**Hand-over after the visit: double gripper arm for a tool changer**

The customer builds vertical machining centres and needs an arm that swaps HSK-A63 tools between spindle and magazine, about 300 a year. Dropped tools have wrecked tables, so reliability comes before price: a premium part, but not a showpiece.

**The machine (fixed)**
- Holders to ISO 12164, at 450 mm centres; gripped tools within 0.2 mm of that.
- A cam box turns and slides a plain 40 h8 shaft. Height and angle are set at fitting.
- Cycle: swing 60 degrees onto both holders, extend 100 mm, half a turn in 0.7 s (peak 8 rad/s, 35 rad/s²), retract, swing away.
- The spindle face lies 18 mm from the plane of the holders' grooves, on the cam box side.
- The cam box has a fixed flat ring round the shaft, 45 to 65 mm in radius. With the arm retracted it lies 36 mm from the groove plane, give or take 2 mm.
- No air, oil or wiring reaches the arm.

**What it must do**
- Carry two 8 kg tools, 100 mm across, centre of mass up to 150 mm from the groove. Pull each out against 400 N.
- Hold them through the turn even if power fails, with 0.5 mm of shift at most, and keep their angle within 0.3 degrees.
- Need no more than 200 Nm at the shaft to swing on or off.
- Let a fitter free a tool by hand: 60 N at most on any release, 250 N to draw the tool out.
- Weigh at most 7 kg, turn inside a 600 mm circle, and reach no more than 80 mm from the groove plane on the tool side.
- Live in coolant and chips with monthly greasing. Worn gripping parts are changed with the arm on its shaft.

**The maker** is a batch machine shop. There is no money for dies or moulds, and one fitter assembles with hand tools and a small press.

The designer's answer:

**What the half turn does to a tool**

- Outward pull: 8 kg × (8 rad/s)² × 0.225 m = 115 N.
- Sideways push: 8 × 0.225 × 35 = 63 N. Two tools ask 2 × 63 × 0.225 = 28 Nm of the shaft, plus a little for the arm.
- Tilt: these two combine to 131 N, which at 150 mm makes 20 Nm.
- Pull-out: 400 N an end, or 800 N on the shaft.

Directions below: "cam side" faces the cam box, "tool side" faces away. Each end repeats at 180 degrees.

**Gripping a holder that arrives sideways**

1. **A fixed claw and a sprung plunger at each end.** The holder comes in on a 225 mm arc, so the grip must be open on one side. The claw's rib enters the 60 degree groove, 2 mm deep. The plunger snaps behind the flange and presses it into the claw. The hook ends 4 mm past the holder's axis, and the rib is cut away on the hub side to let the holder pass.

2. **Steel claws on an aluminium body.** The body holds about 0.74 litres of metal, or 2.1 kg in aluminium. In steel it would add 3.7 kg and bring the arm to 10 kg. Claws in one piece with an aluminium body would let hard flanges wear the whole body out. So the claws are 42CrMo4, 16 mm thick, nitrided, and replaceable.

3. **Rib load.** The outward pull tilts the tool across 47 mm of rib: 115 × 150 / 47 = 367 N. The sideways push has 29.5 mm: 63 × 150 / 29.5 = 320 N. With 80 N of weight that is about 770 N; I design for 850 N.

4. **A key for the angle.** It is 17.86 mm wide in the flange's 18 mm slot. With 0.07 mm of play a side, and 0.02 in its pocket, a tool pressed home can turn by 0.09 / 28 rad, about 0.2 degrees.

**Holding hard in the turn, yet letting go by hand**

5. **The nose slopes at 24 degrees.** The 63 N push alone puts 63 / tan 24° = 141 N along the plunger, friction ignored. Tilt wedges the groove as well; I estimate up to 710 N, to be tested.

6. **A light spring and a separate lock.** A spring that held 710 N would be nearly sixteen times the one I want, and would raise hand and swing forces in step, far past 250 N and 200 Nm. Even 91 N at rest would be too much: run dry, it would take 170 Nm to swing, and so 170 / 0.45 = 380 N a tool by hand. The chosen spring has half that rate, with 1.7 mm wire, 16.3 mm mean diameter and 7 active coils: 2.8 N/mm. It gives 45 N at rest and 62 N after the full 6 mm stroke. A holder uses about 4.5 mm on its way in.

7. **The cam box's ring works the lock.** An electric or air lock has no supply. A pin parallel to the shaft, 55 mm from its axis, rides on the ring instead. Retracted, the ring presses it in by 10 mm and its 8 mm waist lies behind the plunger's tip, so the plunger is free. As the arm extends, a spring pushes the pin out, and its full diameter blocks the tip. No power is needed to stay locked.

8. **Room for height errors.** The plunger is free from 7 mm of pin travel, and the pin stops at 13 mm. That allows 3 mm either way.

9. **A small gap, and a cone for errors.** With a holder seated, 0.07 mm is left between tip and pin. If the plunger stands up to 0.3 mm short of its place, a cone on the pin (0.25 mm in 3 mm, or 4.8 degrees) meets the tip and holds by friction.

**Fitting bores, claw and hub into one plate**

10. **Body 340 × 100 × 35 mm, aluminium 7075.** Its ends stop 55 mm short of the holder's axis, 5 mm clear of a seated 100 mm tool. Two corners are bevelled by 15 mm, which keeps 1.4 mm clear as the tool swings past; square corners would hit it. The groove plane is 17 mm from the cam side, so the body stays 1 mm clear of the spindle's face. The plunger runs 18 mm off centre, beside the claw. Its 25 mm bush seat leaves 4.5 mm of wall on the cam side and 4 mm on the tool side; the wiper's 28 mm seat, 4 mm deep, leaves 3 and 2.5 mm.

11. **Nothing slides on aluminium.** Two PTFE-lined bushes carry each plunger, one each side of its notch. A wiper stands in front of the outer bush, since chips there could jam the plunger and keep its lock pin from dropping. At full stroke the relief behind the plunger's head is still 3.5 mm outside it. I put its drag at 7 N dry: 69 mm of lip at 0.1 N/mm, with a friction of 1. The lock pin runs in a brass guide bush whose liner reaches 34 mm into the body.

12. **A thin-walled 40 × 53 clamping set.** It grips a plain shaft at any height and angle, and is rated at 390 Nm. A 40 × 65 locking ring would leave 10.5 mm of metal to the lock bores; this leaves 16.5 mm, measured below the 3 mm recess. Pull-out bends the hub section by 400 × 225 / 8,000 mm³ = 11 N/mm².

13. **Flat-sided lock caps.** The flat clears the clamping set's 75 mm spacer ring by 1.5 mm.

**How each piece is made, at 300 arms a year**

- **Body:** milled from plate, which needs no dies. Hub and dowel holes are bored in one set-up, since they fix the centres. Inside corners are round; fits are masked for anodising.
- **Claws:** milled from both sides, nitrided, seat ground. The rib's flanks are open to an angled cutter.
- **Keys:** tool steel O1, milled, hardened, ground to width.
- **Plungers and lock pins:** 16MnCr5, turned, case hardened, ground, with reliefs for the wheel. The plunger's tip is ground to length from its nose, because the 0.07 mm gap depends on it.
- **Caps and guide bushes:** turned from brass bar, the bush's bores, liner and seating face in one chucking.
- **Springs:** coiled, phosphated, oiled.
- **Nameplate:** laser-cut aluminium.
- **Bought:** clamping set, plunger bushes, wipers, screws, dowels, stop pins, drive studs.

**Order of assembly**

1. Press in the plunger bushes, then the wipers, lips outward.
2. Lay in the claws; fit dowels, then screws; screw on the keys.
3. Insert oiled springs and plungers, easing each notch past the wiper's lip. Clamp a holder's flange in each claw to keep the plunger back and level, and press in the stop pins.
4. Push in the guide bushes, each open slot passing over a plunger's tip; screw them on.
5. Drop in greased lock pins and their springs; screw on the caps. Check that each pin drops fully with a holder seated.
6. Fix the nameplate, then insert the clamping set with its screws slack.
7. On the machine, set height and angle, then tighten crosswise to 8 Nm.

All screws but the clamping set's take threadlocker.

**Check against the brief**

| Target | Verdict |
|---|---|
| Centres 450 ± 0.2 mm | To be measured. Each plunger pushes its holder 0.05 mm outward, so seated tools stand at 450.1 |
| 40 h8 shaft, adjustable | Met |
| Swing onto both holders | The body clears a 100 mm tool by 1.4 mm; the claws' clearance is to be tested |
| Spindle face at 18 mm | Met at the ends, by 1 mm. Guide bushes and lock pins reach past that plane, but only within 78 mm of the shaft's axis |
| Ring height ± 2 mm | Met, ± 3 mm |
| Two 8 kg tools, 400 N pull-out | To be tested. Pull-out bends the hub by 11 N/mm², against a yield strength above 400, but the clamping set's pressure on the bore comes on top and must be worked out, as must the claws' hooks and screws at 850 N |
| Held without power, 0.5 mm shift | Lock needs no power. Shift with all lock play (0.11 mm) is 0.11 / tan 24° = 0.25 mm; to be tested |
| Angle within 0.3 degrees | About 0.2 with the tool pressed home; the lock's play can bring it to about 0.3 in the turn, so to be tested; above 0.3, the key must fit more closely |
| Swing torque 200 Nm | To be tested; estimated 30 Nm oiled, 100 to 120 Nm dry with the wipers' drag |
| Release 60 N | Met by the spring, 50 N at full travel; a pin wedged on its cone is to be tested |
| Draw out by hand, 250 N | To be tested; estimated 65 N oiled. Run dry, the half-rate springs ask 0.5 × 380 = 190 N. Wiper drag reaches the hand up to 380 / 91 = 4.2 times over, so 7 N adds 29 N, for about 220 N in all; the limit allows 14 N of drag. This leaves out that the wipers set the bushes 4 mm farther from the nose: they take about 8% more side load, their friction adds to it in turn, and the 30 N left may be used up. Such springs press a tool home less firmly, so a trial must show that they keep within 250 N and still push a dry plunger home against its wiper; if they fail, wipers with less drag are needed |
| Mass 7 kg | Met, 6.3 kg |
| Circle 600 mm | Met, about 544 mm, or 550 mm over 100 mm tools |
| Tool side 80 mm | Met, 68 mm |
| Wear parts changed on the shaft | Met with the arm extended; dowels and stop pins have pulling threads |
| Coolant, chips, monthly grease | To be tested, with a wiper in front of each plunger's outer bush. No grease points are in the model yet; how the monthly grease gets to the plungers and lock pins must be settled |
| Cost | Not costed |

**Weak spots**

- The plungers have wipers, but nothing is sealed, so fine chips can still get in. The bushes can be replaced, but a plunger jammed more than 0.3 mm short keeps its lock pin from dropping. Then 45 N of spring faces up to 710 N in the turn, and an 8 kg tool can fly out. A trial in coolant and chips must come before release. It can't rule the jam out, and nothing in the model detects a pin that hasn't dropped, so this hazard stays open: the customer must be asked for a fixed sensor on the machine that checks both pins and stops the half turn.
- Swing torque and hand force depend on grease: run dry, both more than triple, and the second comes within about 30 N of its limit or passes it.
- The hub holds by friction. After a crash the alignment must be checked, and a locked holder pulled to prove the lock.

design.py (build123d, millimetres) builds the pieces and their assembly, and ends with product, the parts list, where each made piece names the folder of its shop programs. Its other words: bodies: what moves as one, the first standing still; joins: how the copies of a body hold; joints: a tree, each at 0 in the pose drawn; after: joints that move first; stops: copies that meet at the end of a range; springs: their two ends; order: each copy with the way it comes from, and how far; show: about six seconds of the product at work; stands: false if it is held, hung or bolted down; mounted: what a wall, door or bench holds; part_of: the larger machine; carries: the load of its use; yearly: how many are made in a year; spec: the ratings, loads, sizes and flows of such a product.

FILE: design.py
"""Double gripper arm of a tool changer, for HSK-A63 holders at 450 centres."""
from math import atan2, cos, degrees, radians, sin, tan

from build123d import *


UP = (Align.CENTER, Align.CENTER, Align.MIN)
DOWN = (Align.CENTER, Align.CENTER, Align.MAX)
ENDS = (0, 180)
PLAY = 0.04  # running fits, off the shaft
ROOT_R, MILLED_R, RELIEF_R, LEAD_IN = 0.8, 1, 1, 0.5  # inside corners, grinding reliefs and working edges of hardened pieces
M5, M6, M8 = 5, 6, 8
M5_CORE, M5_CLEAR, M5_DEPTH, M5_DRILLED, M6_CLEAR = 4.2, 5.5, 13, 16, 6.6

# Holder: ISO 12164 HSK-A63, flange 63 with a 60 degree groove and an 18 slot
REACH = 225
FLANGE_R, SLOT_W, SLOT_FLOOR = 31.5, 18, 26.5
VEE_R, FLANK = 25.65, tan(radians(30))  # the groove's flanks meet at this radius
RIB_R = 29.5

# Body: z = 0 is the face toward the cam box
BODY_L, BODY_W, BEVEL = 340, 100, 15
BODY_T = 35
STEP_X, STEP = 141, 1.5
GROOVE_Z = 17  # level of the claws' ribs and the plungers' axes
HUB_D = 53  # H8 seat of the clamping set
RECESS_D, RECESS = 76, 3
REBATE_X, REBATE_R = 82.5, 11
CLAW_SCREWS = [(121, 17.5), (160.5, 41)]
CLAW_DOWELS = [(91, 41), (160.5, 17.5)]
COUNTERBORE_D, SCREW_SEAT_Z = 15, 28
M8_CLEAR, CLAW_SCREW_L = 9, 16
THREAD_RELIEF = 4  # the claw's threads start this deep, clear of the screws' plain necks and run-outs
DOWEL_D, DOWEL_L, DOWEL_TOP_Z = 8, 24, 33
DOWEL_SEAT, DOWEL_DRILL = 7.98, 7.8  # the pins are tight in the body (P7) and locate in the claw (H7)
SPARE_HOLES, SPARE_SINK_D = [(78, 38), (78, -38)], 6

# Claw: about the holder's axis, z = 0 in the middle of the groove
CLAW_T, CLAW_BACK, CLAW_GAP, SHOULDER_X = 16, 60, 0.5, -46
CLAW_TIP, BROW_X, BROW_Y = (46, -4), 22, 28  # the plunger can be drawn out past the tip
SEAT_PLAY = 0.05  # the plunger pushes the holder this far onto the rib's flanks
SEAT_R = VEE_R + SEAT_PLAY
SEAT_HALF, MOUTH_R = (RIB_R - SEAT_R) * FLANK, SEAT_R + CLAW_T / 2 / FLANK
CLAW_HEEL = REBATE_X + CLAW_GAP - REACH
CLAW_OUTLINE = [  # x, y, corner radius; from the root round the back to the tip
    (-34.5, CLAW_GAP, 0), (CLAW_HEEL, CLAW_GAP, REBATE_R), (CLAW_HEEL, BODY_W / 2, 2),
    (SHOULDER_X - CLAW_BACK + BODY_W / 2, BODY_W / 2, 10), (SHOULDER_X, CLAW_BACK, 0),
    (BROW_X, CLAW_BACK, 20), (CLAW_TIP[0], BROW_Y, 20), (*CLAW_TIP, 4), (RIB_R + 1.5, CLAW_TIP[1], 0), (RIB_R, -1, 0)]
RIB_RELIEF = [(-14, 21, 0), (-26.5, 28.5, 3.5), (-31, 5, 0)]  # keeps the root clear of the holder

# Orientation key, for the flange's 18 slot: both ground flanks stand in it, 0.07 from a seated holder's walls
KEY_X, POCKET_W, POCKET_R = SEAT_PLAY, SLOT_W - 0.1, 3.5
KEY_W, KEY_NOSE, KEY_NOSE_R = POCKET_W - PLAY, SLOT_FLOOR + 0.5, 0.8
KEY_T, KEY_BACK, KEY_BACK_R, KEY_SCREW_Y = 6, 52, POCKET_R + 0.5, 43
KEY_RELIEF, KEY_RELIEF_L = 0.5, 2.5  # on the hub's side only, where the slot's wall swings in at 8 degrees
KEY_SINK_D, KEY_SCREW_SUNK = 11.6, 0.2
KEY_OUTLINE = [(KEY_W / 2, KEY_BACK, KEY_BACK_R), (KEY_W / 2, KEY_NOSE, KEY_NOSE_R), (KEY_RELIEF - KEY_W / 2, KEY_NOSE, KEY_NOSE_R),
               (-KEY_W / 2, KEY_NOSE + KEY_RELIEF_L, 0), (-KEY_W / 2, KEY_BACK, KEY_BACK_R)]

# Lock pin: z = 0 is the face of the collar that lands in the guide bush
LOCK_X, LOCK_Y = 52, -18
LOCK_Z, LOCK_BORE, LOCK_L = -3, 20, 45
LOCK_PRESS, LOCK_STROKE = 10, 13  # pressed by the cam box, and stopped by the cap; the plunger is free from 7
COLLAR_D, COLLAR_L, WAIST_D, WAIST_L = 18, 3, 8, 13  # air and coolant pass round the collar
CONE, CONE_L = 0.25, 3  # self-locking lead of the head: it holds a plunger that stands short of its place
STEM_BORE, STEM_L, DOME_H, PEG_D, PEG_L = 14, 26, 1.5, 9, 5

# Plunger: along x, x = 0 behind the head
HEAD_X, HEAD_W, HEAD_T, PLUNGER_BORE = 181.5, 26, 14, 22
CREST_Y, CREST_R, ENTRY_R, NOSE_ANGLE = 3, 3, 4, radians(24)
LOCK_GAP, SEATED_LIFT = 0.5, 0.45  # tip to lock pin with the claw empty, and what a seated holder takes of it
NOSE_RIB, NOSE_RIB_PLAY = 2, 0.1  # the nose bears on the flange's rim, and its rib stands free in the groove
NOSE_RIB_HALF = (FLANGE_R - VEE_R) * FLANK - NOSE_RIB_PLAY
CREST_X = REACH - HEAD_X + SEATED_LIFT - (FLANGE_R - SEAT_PLAY + (LOCK_Y + CREST_Y) * sin(NOSE_ANGLE)) / cos(NOSE_ANGLE)
STROKE, SHANK_L, TAIL_D, TIP_D, TIP_L = 6, 69, 12, 6, 9
PLUNGER_L = HEAD_X - LOCK_X - LOCK_BORE / 2 - LOCK_GAP
SPRING_ROOM_D, SPRING_FLOOR_X, TAIL_HOLE_D = 23.5, 78.5, 13
STOP_X, STOP_OFFSET, STOP_L, STOP_HOLE_L = 140, 10, 28, 28.5
NOTCH_X, NOTCH_L = STOP_X - DOWEL_D / 2 - HEAD_X, DOWEL_D + STROKE
NOTCH_FLAT = STOP_OFFSET - DOWEL_D / 2 - 0.1

# Plunger bushes, ISO 3547: one at each end of an H7 seat, and the plunger's notch stays between them
PLUNGER_SEAT_D, PLUNGER_SEAT_L, PLUNGER_BUSH_L = 25, 56, 15
WIPER_D, WIPER_L = 28, 4  # in front of the outer bush, flush with the body's end
PLUNGER_BUSH_XS = (BODY_L / 2 - PLUNGER_SEAT_L, BODY_L / 2 - WIPER_L - PLUNGER_BUSH_L)

# Lock cap and guide bush: one flange, its flat toward the hub
CAP_D, CAP_H, CAP_EDGE_R = 26, 50, 1
CAP_FLANGE_D, CAP_FLANGE_T, CAP_FLAT = 46, 5, 16
CAP_SCREWS = [(0, 19), (0, -19)]
CAP_ANGLE = degrees(atan2(LOCK_Y, LOCK_X))
CAP_PLACE = Pos(LOCK_X, LOCK_Y) * Rot(Z=CAP_ANGLE)
BUSH_H, LINER_SEAT_D, LINER_L = 14, 24, BODY_T - 1  # the bush's liner carries the lock pin through the body
WINDOW_W, WINDOW_Z = 8, 11  # slot in the liner: it lets the plunger's tip in, and all rooms breathe through the cap
CAP_BORE, CAP_BORE_L = 21.5, LOCK_Z + LOCK_L + LOCK_STROKE - BODY_T
CAP_SEAT_D, CAP_SEAT_L = 14, 46
VENT_W, VENT_H = 4, 1  # groove under the cap, so that trapped air or coolant doesn't slow the pin

# Springs: 45 to 62 N on the plunger, so that an unlocked tool comes out by hand; 25 to 50 N on the lock pin
PLUNGER_SPRING = dict(wire=1.7, outer=18, active_coils=7, free_length=50, fitted_length=HEAD_X - SHANK_L - SPRING_FLOOR_X)
LOCK_SPRING = dict(wire=1.4, outer=13, active_coils=13, free_length=52, fitted_length=BODY_T + CAP_SEAT_L - LOCK_Z - LOCK_L)

# Keyless clamping set of the thin-walled 40 x 53 series, for a 40 h8 shaft: z = 0 on the floor of the recess
SHAFT_D, CLAMP_D, CLAMP_FLANGE_T, CLAMP_CIRCLE = 40, 75, 8, 62
CLAMP_SCREWS, JACK_HOLES, SLIT_W, SLIT_ANGLE = 8, 4, 2, -85.5
SPACER_H, SPACER_BORE, SLEEVE_L = 13, 71, BODY_T - RECESS
TAPER_R, TAPER, DRAW_FLANGE_Z = 21.2, tan(radians(4)), (0.5, 10.5)

# Nameplate
PLATE_AT, PLATE_L, PLATE_W, PLATE_T, PLATE_R = (-107.5, 11.5), 60, 40, 0.5, 1
RIVET_GRID, RIVET_D, RIVET_CLEAR = (52.5, 33), 2, 2.2
RIVET_L, RIVET_HOLE_L = 5, 6


def both_ends(points):
    """Each place, and its twin half a turn round the hub."""
    return [*points, *((-x, -y) for x, y in points)]


def nose_x(y, out=0):
    """Where the plunger's nose stands at y, or a line parallel to it: gripping slope inside the crest, entry slope outside."""
    return CREST_X + out / cos(NOSE_ANGLE) - abs(y - CREST_Y) * tan(NOSE_ANGLE)


def head_outline(side, out=0):
    """The plunger's head, its gripping slope running on to y = side; with out, along the rib's crest."""
    return [(0, side, 0), (nose_x(side, out), side, 0), (nose_x(CREST_Y, out), CREST_Y, CREST_R + out),
            (nose_x(-HEAD_W / 2, out), -HEAD_W / 2, ENTRY_R), (0, -HEAD_W / 2, 0)]


def rounded(corners):
    """A sketch of the polygon through (x, y, corner radius), given clockwise."""
    with BuildSketch() as sketch:
        Polygon(*[(x, y) for x, y, _ in reversed(corners)], align=None)
        for x, y, radius in corners:
            if radius:
                fillet(sketch.vertices().sort_by_distance((x, y, 0))[0], radius)
    return sketch.sketch


LOCKS = both_ends([(LOCK_X, LOCK_Y)])
STOP_PINS = both_ends([(STOP_X, LOCK_Y - STOP_OFFSET)])
FLANGE_SCREWS = both_ends([tuple((CAP_PLACE * Pos(x, y)).position)[:2] for x, y in CAP_SCREWS])
PLATE_HOLES = [(i * RIVET_GRID[0] / 2, j * RIVET_GRID[1] / 2) for i, j in ((-1, -1), (-1, 1), (1, 1), (1, -1))]
RIVETS = [(PLATE_AT[0] + x, PLATE_AT[1] + y) for x, y in PLATE_HOLES]


def make_body():
    with BuildPart() as body:
        with BuildSketch() as plan:
            Rectangle(BODY_L, BODY_W)
            chamfer([v for v in plan.vertices() if v.X * v.Y < 0], BEVEL)
        extrude(amount=BODY_T)
        for turn in ENDS:
            end = Plane.XY.rotated((0, 0, turn))
            # Lowered end, and the claw's rebate under it
            with BuildSketch(end.offset(BODY_T)), Locations((STEP_X, 0)):
                Rectangle(BODY_L, BODY_W, align=(Align.MIN, Align.CENTER))
            extrude(amount=-STEP, mode=Mode.SUBTRACT)
            with BuildSketch(end), Locations((REBATE_X, 0)):
                RectangleRounded(BODY_L, BODY_W, REBATE_R, align=Align.MIN)
            extrude(amount=GROOVE_Z + CLAW_T / 2, mode=Mode.SUBTRACT)
            # Seats of the plunger's wiper and bushes, spring room, and the tail's way to the lock pin
            with Locations(end.location * Pos(BODY_L / 2, LOCK_Y, GROOVE_Z) * Rot(Y=90)):
                Hole(WIPER_D / 2, WIPER_L)
                Hole(PLUNGER_SEAT_D / 2, PLUNGER_SEAT_L)
                Hole(SPRING_ROOM_D / 2, BODY_L / 2 - SPRING_FLOOR_X)
                Hole(TAIL_HOLE_D / 2, BODY_L / 2 - LOCK_X)
        with Locations(Plane.XY.offset(BODY_T)):
            CounterBoreHole(HUB_D / 2, RECESS_D / 2, RECESS)
            with Locations(LOCKS):
                Hole(LINER_SEAT_D / 2)
            with Locations(both_ends(CLAW_SCREWS)):
                CounterBoreHole(M8_CLEAR / 2, COUNTERBORE_D / 2, BODY_T - SCREW_SEAT_Z)
            with Locations(both_ends(CLAW_DOWELS)):
                Hole(DOWEL_SEAT / 2)
            with Locations(both_ends(SPARE_HOLES)):
                CounterSinkHole(M5 / 2, SPARE_SINK_D / 2, M5_DEPTH, 90)
                Hole(M5_CORE / 2, M5_DRILLED)
            with Locations(FLANGE_SCREWS):
                Hole(M5 / 2, M5_DEPTH)
                Hole(M5_CORE / 2)
            with Locations(RIVETS):
                Hole(RIVET_D / 2, RIVET_HOLE_L)
        with Locations(FLANGE_SCREWS):
            Cylinder(M5 / 2, M5_DEPTH, align=UP, mode=Mode.SUBTRACT)
        with Locations(STOP_PINS):
            Cylinder(DOWEL_SEAT / 2, STOP_L, align=UP, mode=Mode.SUBTRACT)
            Cylinder(DOWEL_DRILL / 2, STOP_HOLE_L, align=UP, mode=Mode.SUBTRACT)
    return body.part


def make_claw():
    with BuildPart() as claw:
        extrude(rounded([*CLAW_OUTLINE, (0, 0, 0), *RIB_RELIEF]), CLAW_T / 2, both=True)
        # Rib for the HSK-A63 gripper groove; it runs on straight to the tip
        with BuildSketch(Plane.XZ) as vee:
            Polygon((0, -CLAW_T / 2), (MOUTH_R, -CLAW_T / 2), (RIB_R, -SEAT_HALF), (RIB_R, SEAT_HALF),
                    (MOUTH_R, CLAW_T / 2), (0, CLAW_T / 2), align=None)
        revolve(revolution_arc=180, mode=Mode.SUBTRACT)
        extrude(vee.sketch, -CLAW_TIP[1], mode=Mode.SUBTRACT)
        with BuildSketch(Plane.XY.offset(CLAW_T / 2)), Locations((KEY_X, 0)):
            RectangleRounded(POCKET_W, KEY_BACK, POCKET_R, align=(Align.CENTER, Align.MIN))
        extrude(amount=-KEY_T, mode=Mode.SUBTRACT)
        with Locations((KEY_X, KEY_SCREW_Y)):
            Hole(M5 / 2)
        with Locations((-REACH, 0, CLAW_T / 2)):
            with Locations(CLAW_SCREWS):
                CounterBoreHole(M8 / 2, M8_CLEAR / 2, THREAD_RELIEF)
            with Locations(CLAW_DOWELS):
                Hole(DOWEL_D / 2)
    return claw.part


def make_key():
    with BuildPart() as key:
        extrude(rounded(KEY_OUTLINE), -KEY_T)
        with Locations((0, KEY_SCREW_Y)):
            CounterSinkHole(M5_CLEAR / 2, KEY_SINK_D / 2, counter_sink_angle=90)
    return key.part


def make_plunger():
    with BuildPart() as plunger:
        # Head, with a rib for the HSK-A63 gripper groove along its nose
        with BuildSketch():
            add(rounded(head_outline(HEAD_W)))
            offset(amount=NOSE_RIB, kind=Kind.INTERSECTION)
        extrude(amount=NOSE_RIB_HALF - NOSE_RIB * FLANK)
        extrude(plunger.faces().sort_by(Axis.Z)[-1], NOSE_RIB * FLANK, taper=60)
        extrude(plunger.faces().sort_by(Axis.Z)[-1], HEAD_T / 2 - NOSE_RIB_HALF)
        mirror(about=Plane.XY)
        extrude(rounded(head_outline(HEAD_W / 2, NOSE_RIB)), HEAD_T, both=True, mode=Mode.INTERSECT)
        # Shank with its grinding relief, tail and tip
        shank, tip_x = (PLUNGER_BORE - PLAY) / 2, TIP_L - PLUNGER_L
        with BuildSketch():
            add(rounded([(-PLUNGER_L, 0, 0), (-PLUNGER_L, TIP_D / 2 - LEAD_IN, 0), (LEAD_IN - PLUNGER_L, TIP_D / 2, 0),
                         (tip_x, TIP_D / 2, ROOT_R), (tip_x, TAIL_D / 2, 0), (-SHANK_L, TAIL_D / 2, ROOT_R),
                         (-SHANK_L, shank - 1, 0), (1 - SHANK_L, shank, 0), (0, shank, 0), (0, 0, 0)]))
            with Locations((-RELIEF_R, shank)):
                Circle(RELIEF_R, mode=Mode.SUBTRACT)
        revolve(axis=Axis.X)
        # The head's flats run out into the shank
        with BuildSketch(Plane.XZ):
            with Locations((-MILLED_R, HEAD_T / 2)):
                RectangleRounded(HEAD_W, HEAD_T, MILLED_R, align=Align.MIN)
            mirror(about=Plane.XZ)
        extrude(amount=shank, both=True, mode=Mode.SUBTRACT)
        # Notch for the stop pin: its ends limit the stroke, its flat keeps the head level
        with BuildSketch(), Locations((NOTCH_X, -NOTCH_FLAT)):
            RectangleRounded(NOTCH_L, PLUNGER_BORE, MILLED_R, align=(Align.MIN, Align.MAX))
        extrude(amount=shank, both=True, mode=Mode.SUBTRACT)
    return plunger.part


def make_plunger_bush():
    """Wrapped steel, lined with bronze and PTFE: it runs without grease."""
    with BuildPart() as bush:
        Cylinder((PLUNGER_SEAT_D + 0.05) / 2, PLUNGER_BUSH_L, align=UP)
        chamfer(bush.edges().filter_by(GeomType.CIRCLE), 0.3)
        Hole(PLUNGER_BORE / 2)
    return bush.part


def make_wiper():
    """Rubber on a steel core; its lip is drawn at the plunger's bore."""
    with BuildPart() as wiper:
        Cylinder((WIPER_D + 0.05) / 2, WIPER_L, align=UP)
        Hole(PLUNGER_BORE / 2)
    return wiper.part


def make_lock_pin():
    land, stem, head_z = (LOCK_BORE - PLAY) / 2, (STEM_BORE - PLAY) / 2, COLLAR_L + WAIST_L
    with BuildPart() as pin:
        # The spring's peg, the head that blocks the plunger's tip, the waist that lets it in, collar, and domed stem
        with BuildSketch(Plane.XZ):
            with BuildLine():
                dome = TangentArc((0, -STEM_L), (stem, DOME_H - STEM_L), tangent=(1, 0))
                Polyline(dome @ 1, (stem, 0), (0, 0), dome @ 0)
            make_face()
            add(rounded([(0, LOCK_L + PEG_L, 0), (PEG_D / 2, LOCK_L + PEG_L, 0), (PEG_D / 2, LOCK_L, ROOT_R), (land, LOCK_L, 0),
                         (land, head_z + LEAD_IN + CONE_L, 0), (land - CONE, head_z + LEAD_IN, 0), (land - CONE - LEAD_IN, head_z, 0),
                         (WAIST_D / 2, head_z, RELIEF_R), (WAIST_D / 2, COLLAR_L, RELIEF_R),
                         (COLLAR_D / 2, COLLAR_L, 0), (COLLAR_D / 2, 0, 0), (0, 0, 0)]))
            with Locations((stem, -RELIEF_R)):
                Circle(RELIEF_R, mode=Mode.SUBTRACT)
        revolve()
        chamfer(pin.edges().filter_by(GeomType.CIRCLE).sort_by(Axis.Z)[-1], 1)
    return pin.part


def flange():
    """The flange of a cap or bush."""
    with BuildSketch() as sketch:
        Circle(CAP_FLANGE_D / 2)
        split(bisect_by=Plane.YZ.offset(-CAP_FLAT))
        with Locations(CAP_SCREWS):
            Circle(M5_CLEAR / 2, mode=Mode.SUBTRACT)
    return sketch.sketch


def make_lock_cap():
    with BuildPart() as cap:
        extrude(flange(), CAP_FLANGE_T)
        Cylinder(CAP_D / 2, CAP_H, align=UP)
        fillet(cap.edges().sort_by(Axis.Z)[-1], CAP_EDGE_R)
        Cylinder(CAP_BORE / 2, CAP_BORE_L, align=UP, mode=Mode.SUBTRACT)
        Cylinder(CAP_SEAT_D / 2, CAP_SEAT_L, align=UP, mode=Mode.SUBTRACT)
        Box(CAP_FLAT, VENT_W, VENT_H, align=(Align.MAX, Align.CENTER, Align.MIN), mode=Mode.SUBTRACT)
    return cap.part


def make_guide_bush():
    with BuildPart() as bush:
        extrude(flange(), -CAP_FLANGE_T)
        Cylinder(CAP_D / 2, BUSH_H, align=DOWN)
        chamfer(bush.edges().sort_by(Axis.Z)[0], 1)
        Cylinder((LINER_SEAT_D - PLAY) / 2, LINER_L, align=UP)
        with Locations((0, 0, LINER_L)):
            CounterBoreHole(STEM_BORE / 2, LOCK_BORE / 2, LINER_L - LOCK_Z)
        with Locations(Pos(Z=WINDOW_Z) * Rot(Z=-CAP_ANGLE)):
            Box(LINER_SEAT_D, WINDOW_W, LINER_L, align=(Align.MIN, Align.CENTER, Align.MIN), mode=Mode.SUBTRACT)
    return bush.part


def make_nameplate():
    with BuildPart() as plate:
        with BuildSketch():
            RectangleRounded(PLATE_L, PLATE_W, PLATE_R)
            with Locations(PLATE_HOLES):
                Circle(RIVET_CLEAR / 2, mode=Mode.SUBTRACT)
        extrude(amount=PLATE_T)
    return plate.part


def coil(sizes):
    with BuildPart() as spring:
        Cylinder(sizes["outer"] / 2, sizes["fitted_length"], align=UP)
        Hole(sizes["outer"] / 2 - sizes["wire"])
    return spring.part


def make_plunger_spring():
    return coil(PLUNGER_SPRING)


def make_lock_spring():
    return coil(LOCK_SPRING)


def taper_at(z):
    return TAPER_R + (z + SLEEVE_L) * TAPER, z


def clamp_screw_places():
    return PolarLocations(CLAMP_CIRCLE / 2, CLAMP_SCREWS, 180 / CLAMP_SCREWS)


def make_inner_sleeve():
    top = SPACER_H + CLAMP_FLANGE_T
    with BuildPart() as sleeve:
        with BuildSketch(Plane.XZ):
            Polygon((SHAFT_D / 2, -SLEEVE_L), taper_at(-SLEEVE_L), taper_at(SPACER_H), (CLAMP_D / 2, SPACER_H),
                    (CLAMP_D / 2, top), (SHAFT_D / 2, top), align=None)
        revolve()
        with clamp_screw_places():
            Hole(M6_CLEAR / 2)
        with PolarLocations(CLAMP_CIRCLE / 2, JACK_HOLES, 180 / JACK_HOLES):
            Hole(M6 / 2)  # jacking threads
        Box(CLAMP_D, SLIT_W, 2 * SLEEVE_L, align=(Align.MIN, Align.CENTER, Align.CENTER), mode=Mode.SUBTRACT)
    return sleeve.part


def make_outer_sleeve():
    (low, high), rim = DRAW_FLANGE_Z, SPACER_BORE / 2 - 0.1
    with BuildPart() as sleeve:
        with BuildSketch(Plane.XZ):
            Polygon(taper_at(-SLEEVE_L), (HUB_D / 2, -SLEEVE_L), (HUB_D / 2, low), (rim, low), (rim, high), taper_at(high), align=None)
        revolve()
        with clamp_screw_places():
            Hole(M6 / 2)
        Box(CLAMP_D, SLIT_W, 2 * SLEEVE_L, align=(Align.MAX, Align.CENTER, Align.CENTER), mode=Mode.SUBTRACT)
    return sleeve.part


def make_spacer_ring():
    with BuildPart() as ring:
        Cylinder(CLAMP_D / 2, SPACER_H, align=UP)
        chamfer(ring.edges().filter_by(GeomType.CIRCLE), 0.4)
        Hole(SPACER_BORE / 2)
    return ring.part


def make_socket_screw(d, length, head_d, head_h, key, pilot=0):
    with BuildPart() as screw:
        Cylinder(head_d / 2, head_h, align=UP)
        Cylinder(d / 2, length, align=DOWN)
        rims = screw.edges().filter_by(GeomType.CIRCLE).sort_by(Axis.Z)
        chamfer([rims[0], rims[-1]], d / 10)
        with BuildSketch(Plane.XY.offset(head_h)):
            RegularPolygon(key / 2, 6, major_radius=False, rotation=30)
        extrude(amount=-0.6 * head_h, mode=Mode.SUBTRACT)
        if pilot:
            with Locations((0, 0, head_h)):
                Hole(pilot / 2, 1.5 * head_h)
    return screw.part


def make_countersunk_screw(d, length, head_d, key):
    with BuildPart() as screw:
        Cone(d / 2, head_d / 2, (head_d - d) / 2, align=DOWN)
        Cylinder(d / 2, length, align=DOWN)
        with BuildSketch():
            RegularPolygon(key / 2, 6, major_radius=False)
        extrude(amount=-0.4 * d, mode=Mode.SUBTRACT)
    return screw.part


def make_dowel(length):
    """ISO 8735, m6, with an M5 pulling thread."""
    with BuildPart() as dowel:
        Cylinder((DOWEL_D + 0.015) / 2, length, align=DOWN)
        chamfer(dowel.edges().filter_by(GeomType.CIRCLE), 0.5)
        CounterSinkHole(M5 / 2, 2.8, 10, 90)
    return dowel.part


def make_rivet():
    """ISO 8746 grooved drive stud."""
    with BuildPart() as rivet:
        Cylinder(1.85, 1.3, align=UP)
        fillet(rivet.edges().sort_by(Axis.Z)[-1], 1.2)
        Cylinder((RIVET_D + 0.08) / 2, RIVET_L, align=DOWN)  # plain, at the size over its three ridges
    return rivet.part


# Heights above the tips of the lock pins
UNDER = STEM_L - LOCK_Z
TOP, LEVEL = UNDER + BODY_T, UNDER + GROOVE_Z

if __name__ == "__main__":
    ends = [Rot(Z=turn) for turn in ENDS]
    hub = Pos(0, 0, TOP - RECESS) * Rot(Z=SLIT_ANGLE)
    claw, key, plunger, plunger_bush, lock_pin = make_claw(), make_key(), make_plunger(), make_plunger_bush(), make_lock_pin()
    cap, bush, plunger_spring, lock_spring = make_lock_cap(), make_guide_bush(), make_plunger_spring(), make_lock_spring()
    claw_screw = make_socket_screw(M8, CLAW_SCREW_L, 13, 5, 6, pilot=4)
    clamp_screw = make_socket_screw(M6, 20, 10, 6, 5)
    flange_screw = make_socket_screw(M5, 16, 8.5, 5, 4)
    key_screw = make_countersunk_screw(M5, 12, 11.2, 3)
    dowel, stop_pin, rivet, wiper = make_dowel(DOWEL_L), make_dowel(STOP_L), make_rivet(), make_wiper()
    assembly = Compound(children=[
        Pos(0, 0, UNDER) * make_body(),  # Body-1
        *[end * Pos(REACH, 0, LEVEL) * claw for end in ends],  # Claw
        *[Pos(x, y, UNDER + SCREW_SEAT_Z) * claw_screw for x, y in both_ends(CLAW_SCREWS)],  # Claw screw
        *[Pos(x, y, UNDER + DOWEL_TOP_Z) * dowel for x, y in both_ends(CLAW_DOWELS)],  # Dowel
        *[end * Pos(REACH + KEY_X, 0, LEVEL + CLAW_T / 2) * key for end in ends],  # Key
        *[end * Pos(REACH + KEY_X, KEY_SCREW_Y, LEVEL + CLAW_T / 2 - KEY_SCREW_SUNK) * key_screw for end in ends],  # Key screw
        *[end * Pos(x, LOCK_Y, LEVEL) * Rot(Y=90) * plunger_bush for x in PLUNGER_BUSH_XS for end in ends],  # Plunger bush
        *[end * Pos(BODY_L / 2 - WIPER_L, LOCK_Y, LEVEL) * Rot(Y=90) * wiper for end in ends],  # Wiper
        *[end * Pos(HEAD_X, LOCK_Y, LEVEL) * plunger for end in ends],  # Plunger
        *[end * Pos(SPRING_FLOOR_X, LOCK_Y, LEVEL) * Rot(Y=90) * plunger_spring for end in ends],  # Plunger spring
        *[Pos(x, y, UNDER) * Rot(X=180) * stop_pin for x, y in STOP_PINS],  # Stop pin
        *[Pos(x, y, UNDER + LOCK_Z) * lock_pin for x, y in LOCKS],  # Lock pin
        *[Pos(x, y, UNDER + LOCK_Z + LOCK_L) * lock_spring for x, y in LOCKS],  # Lock spring
        *[end * Pos(Z=TOP) * CAP_PLACE * cap for end in ends],  # Lock cap
        *[Pos(x, y, TOP + CAP_FLANGE_T) * flange_screw for x, y in FLANGE_SCREWS],  # Cap screw
        *[end * Pos(Z=UNDER) * CAP_PLACE * bush for end in ends],  # Guide bush
        *[Pos(x, y, UNDER - CAP_FLANGE_T) * Rot(X=180) * flange_screw for x, y in FLANGE_SCREWS],  # Bush screw
        hub * make_outer_sleeve(),  # Outer sleeve-1
        hub * make_spacer_ring(),  # Spacer ring-1
        hub * make_inner_sleeve(),  # Inner sleeve-1
        *[hub * place * Pos(Z=SPACER_H + CLAMP_FLANGE_T) * clamp_screw for place in clamp_screw_places()],  # Clamp screw
        Pos(*PLATE_AT, TOP) * make_nameplate(),  # Nameplate-1
        *[Pos(x, y, TOP + PLATE_T) * rivet for x, y in RIVETS],  # Rivet
    ])


def copies(name, count):
    return [f"{name}-{n + 1}" for n in range(count)]


def both(joint, value):
    return {f"{joint} {n}": value for n, _ in SIDES}


SIDES = ((1, 1), (2, -1))  # each end's number, and its side of the hub
ABOVE, BELOW = [0, 0, 1], [0, 0, -1]
CREST_LIFT = 4.5  # how far a holder pushes the plunger back on its way in
CLAMPING_SET = "keyless clamping set 40 x 53, self-centring, 390 Nm"  # rated at 8 Nm a screw

product = {
    "name": "HSK-A63 tool changer gripper arm",
    "yearly": 300,
    "part_of": "tool changer of a machining centre",
    "stands": False,
    "mounted": ["Inner sleeve-1"],  # on the cam box's shaft; height and angle are set with the clamp slack
    "pieces": {
        "Body": {"folder": "body", "material": "aluminium 7075-T6", "finish": "#e9eae8 anodised aluminium"},
        "Claw": {"folder": "claw", "material": "alloy steel 42CrMo4", "finish": "#9a9686 steel"},
        "Key": {"folder": "key", "material": "tool steel O1", "finish": "blackened steel"},
        "Plunger": {"folder": "plunger", "material": "case-hardening steel 16MnCr5", "finish": "#85837a steel"},
        "Lock pin": {"folder": "lock_pin", "material": "case-hardening steel 16MnCr5", "finish": "steel"},
        "Lock cap": {"folder": "lock_cap", "material": "brass C360", "finish": "brass"},
        "Guide bush": {"folder": "guide_bush", "material": "brass C360", "finish": "brass"},
        "Plunger spring": {"folder": "plunger_spring", "material": "spring steel", "finish": "steel"},
        "Lock spring": {"folder": "lock_spring", "material": "spring steel", "finish": "steel"},
        "Nameplate": {"folder": "nameplate", "material": "aluminium 5052-H32", "finish": "#4aa3f0 anodised aluminium"},
        "Inner sleeve": {"bought": CLAMPING_SET, "material": "steel C45", "finish": "#dadcdb steel"},
        "Outer sleeve": {"bought": CLAMPING_SET, "material": "steel C45", "finish": "#dadcdb steel", "threads": [
            {"male": False, "d": 6, "pitch": 1, "from": (place * Pos(Z=DRAW_FLANGE_Z[1])).position, "to": (place * Pos(Z=DRAW_FLANGE_Z[0])).position}
            for place in clamp_screw_places()]},
        "Spacer ring": {"bought": CLAMPING_SET, "material": "steel C45", "finish": "#dadcdb steel"},
        "Clamp screw": {"bought": "ISO4762 M6x20", "finish": "blackened steel"},
        "Cap screw": {"bought": "ISO4762 M5x16", "finish": "blackened steel"},
        "Bush screw": {"bought": "ISO4762 M5x16", "finish": "blackened steel"},
        "Key screw": {"bought": "ISO10642 M5x12", "finish": "blackened steel"},
        "Claw screw": {"bought": "low head socket screw DIN 6912 M8x16", "material": "steel", "finish": "blackened steel",
                       "threads": [{"male": True, "d": 8, "pitch": 1.25, "from": [0, 0, 0], "to": [0, 0, -CLAW_SCREW_L]}]},
        "Plunger bush": {"bought": "PTFE-lined wrapped plain bush ISO 3547 22x25x15", "material": "steel", "finish": "zinc steel"},
        "Wiper": {"bought": "single-lip wiper 22x28x4, rubber on a steel core", "material": "steel", "finish": "blackened steel"},
        "Dowel": {"bought": "hardened dowel pin with pulling thread ISO 8735 8x24", "material": "steel", "finish": "steel"},
        "Stop pin": {"bought": "hardened dowel pin with pulling thread ISO 8735 8x28", "material": "steel", "finish": "steel"},
        "Rivet": {"bought": "grooved drive stud ISO 8746 2x5", "material": "steel", "finish": "zinc steel"},
    },
    "bodies": {
        "arm": ["Body-1"],
        **{f"plunger {n}": [f"Plunger-{n}"] for n, _ in SIDES},
        **{f"lock pin {n}": [f"Lock pin-{n}"] for n, _ in SIDES},
    },
    "joins": [
        ["Outer sleeve-1", "Body-1", "clamp"],  # a slit taper sleeve that axial screws spread into the bore
        *[[pin, "Body-1", "press"] for pin in copies("Dowel", 4) + copies("Stop pin", 2) + copies("Rivet", 4)],  # in the claws the dowels only locate
        *[[bush, "Body-1", "press"] for bush in copies("Plunger bush", 4)],
        *[[wiper, "Body-1", "press"] for wiper in copies("Wiper", 2)],
    ],
    "joints": [joint for n, s in SIDES for joint in (
        {"name": f"unlock {n}", "type": "slide", "on": "arm", "moves": f"lock pin {n}",
         "at": [s * LOCK_X, s * LOCK_Y, LEVEL], "axis": ABOVE, "range": [0, LOCK_STROKE]},
        {"name": f"grip {n}", "type": "slide", "on": "arm", "moves": f"plunger {n}",
         "at": [s * STEP_X, s * LOCK_Y, LEVEL], "axis": [-s, 0, 0], "range": [0, STROKE], "after": {f"unlock {n}": LOCK_PRESS}})],
    "stops": [stop for n, _ in SIDES for stop in (
        {"joint": f"unlock {n}", "at": 0, "between": [f"Lock pin-{n}", f"Guide bush-{n}"]},
        {"joint": f"unlock {n}", "at": LOCK_STROKE, "between": [f"Lock pin-{n}", f"Lock cap-{n}"]},
        {"joint": f"grip {n}", "at": 0, "between": [f"Plunger-{n}", f"Stop pin-{n}"]},
        {"joint": f"grip {n}", "at": STROKE, "between": [f"Plunger-{n}", f"Stop pin-{n}"]})],
    "springs": [spring for n, s in SIDES for spring in (
        {"copy": f"Plunger spring-{n}", "from": ["arm", [s * SPRING_FLOOR_X, s * LOCK_Y, LEVEL]],
         "to": [f"plunger {n}", [s * (HEAD_X - SHANK_L), s * LOCK_Y, LEVEL]]},
        {"copy": f"Lock spring-{n}", "from": ["arm", [s * LOCK_X, s * LOCK_Y, TOP + CAP_SEAT_L]],
         "to": [f"lock pin {n}", [s * LOCK_X, s * LOCK_Y, UNDER + LOCK_Z + LOCK_L]]})],
    "order": [  # all screws but the clamping set's take medium threadlocker, which is not listed as a join
        {"put": ["Body-1"]},
        *[{"put": [f"Plunger bush-{n + front}"], "from": [s, 0, 0], "travel": 60} for n, s in SIDES for front in (0, 2)],
        *[{"put": [f"Wiper-{n}"], "from": [s, 0, 0], "travel": 20} for n, s in SIDES],
        {"put": copies("Claw", 2), "from": BELOW, "travel": 40},
        {"put": copies("Dowel", 4), "from": ABOVE, "travel": 35},
        {"put": copies("Claw screw", 4), "from": ABOVE, "travel": 35},
        {"put": copies("Key", 2), "from": ABOVE, "travel": 20},
        {"put": copies("Key screw", 2), "from": ABOVE, "travel": 25},
        *[{"put": [f"{piece}-{n}"], "from": [s, 0, 0], "travel": 220} for n, s in SIDES for piece in ("Plunger spring", "Plunger")],
        {"put": copies("Stop pin", 2), "from": BELOW, "travel": 40},  # with a holder's flange clamped in each claw, which keeps the plunger back and level
        {"put": copies("Guide bush", 2), "from": BELOW, "travel": 45},
        {"put": copies("Bush screw", 4), "from": BELOW, "travel": 30},
        {"put": copies("Lock pin", 2), "from": ABOVE, "travel": 75},
        {"put": copies("Lock spring", 2), "from": ABOVE, "travel": 20},
        {"put": copies("Lock cap", 2), "from": ABOVE, "travel": 60},
        {"put": copies("Cap screw", 4), "from": ABOVE, "travel": 70},
        {"put": ["Nameplate-1"], "from": ABOVE, "travel": 20},
        {"put": copies("Rivet", 4), "from": ABOVE, "travel": 20},
        {"group": "clamping set", "steps": [
            {"put": ["Outer sleeve-1"]},
            {"put": ["Spacer ring-1"], "from": ABOVE, "travel": 20},
            {"put": ["Inner sleeve-1"], "from": ABOVE, "travel": 55},
            {"put": copies("Clamp screw", CLAMP_SCREWS), "from": ABOVE, "travel": 30}]},
        {"put": ["@clamping set"], "from": ABOVE, "travel": 95},
    ],
    "show": [
        {"move": both("unlock", LOCK_PRESS), "seconds": 0.8},
        {"move": both("grip", CREST_LIFT), "seconds": 1},
        {"move": both("grip", SEATED_LIFT), "seconds": 0.5},
        {"move": both("unlock", 0), "seconds": 0.8},
        {"move": both("unlock", LOCK_PRESS), "seconds": 0.8},
        {"move": both("grip", CREST_LIFT), "seconds": 1},
        {"move": both("grip", 0), "seconds": 0.5},
        {"move": both("unlock", 0), "seconds": 0.6},
    ],
    "carries": [{"on": [claw], "newtons": 80} for claw in copies("Claw", 2)],  # a tool of 8 kg
    "spec": {
        "size": [2 * (REACH + CLAW_TIP[0]), 2 * CLAW_BACK, TOP + CAP_H],
        "grams": 6300,
        "mates": [["Inner sleeve-1", "locking ring 40"],
                  *[[claw, "HSK-A63 gripper groove"] for claw in copies("Claw", 2)]],
        "work": [{"drive": "unlock 1", "by": "finger", "out": "unlock 1", "travel": LOCK_STROKE},  # a thumb in service, the cam box in use
                 {"drive": "grip 1", "by": "spring", "out": "grip 1", "travel": STROKE, "newtons": 44}],  # the holder pushes it back
        "loads": [{"on": "Claw-1", "newtons": 500, "way": BELOW, "at": [REACH, FLANGE_R, LEVEL]},  # drawing a tool out
                  {"on": "Claw-1", "newtons": 850, "way": ABOVE, "at": [REACH, FLANGE_R, LEVEL]},
                  {"on": "Claw-1", "newtons": 830, "way": [1, 0, 0], "at": [REACH + RIB_R, 0, LEVEL]},  # a swinging tool prises the hook open
                  {"on": "Plunger-1", "newtons": 320, "way": [0, -1, 0], "at": [HEAD_X + CREST_X, LOCK_Y + CREST_Y, LEVEL]}],  # and the nose aside
    },
}
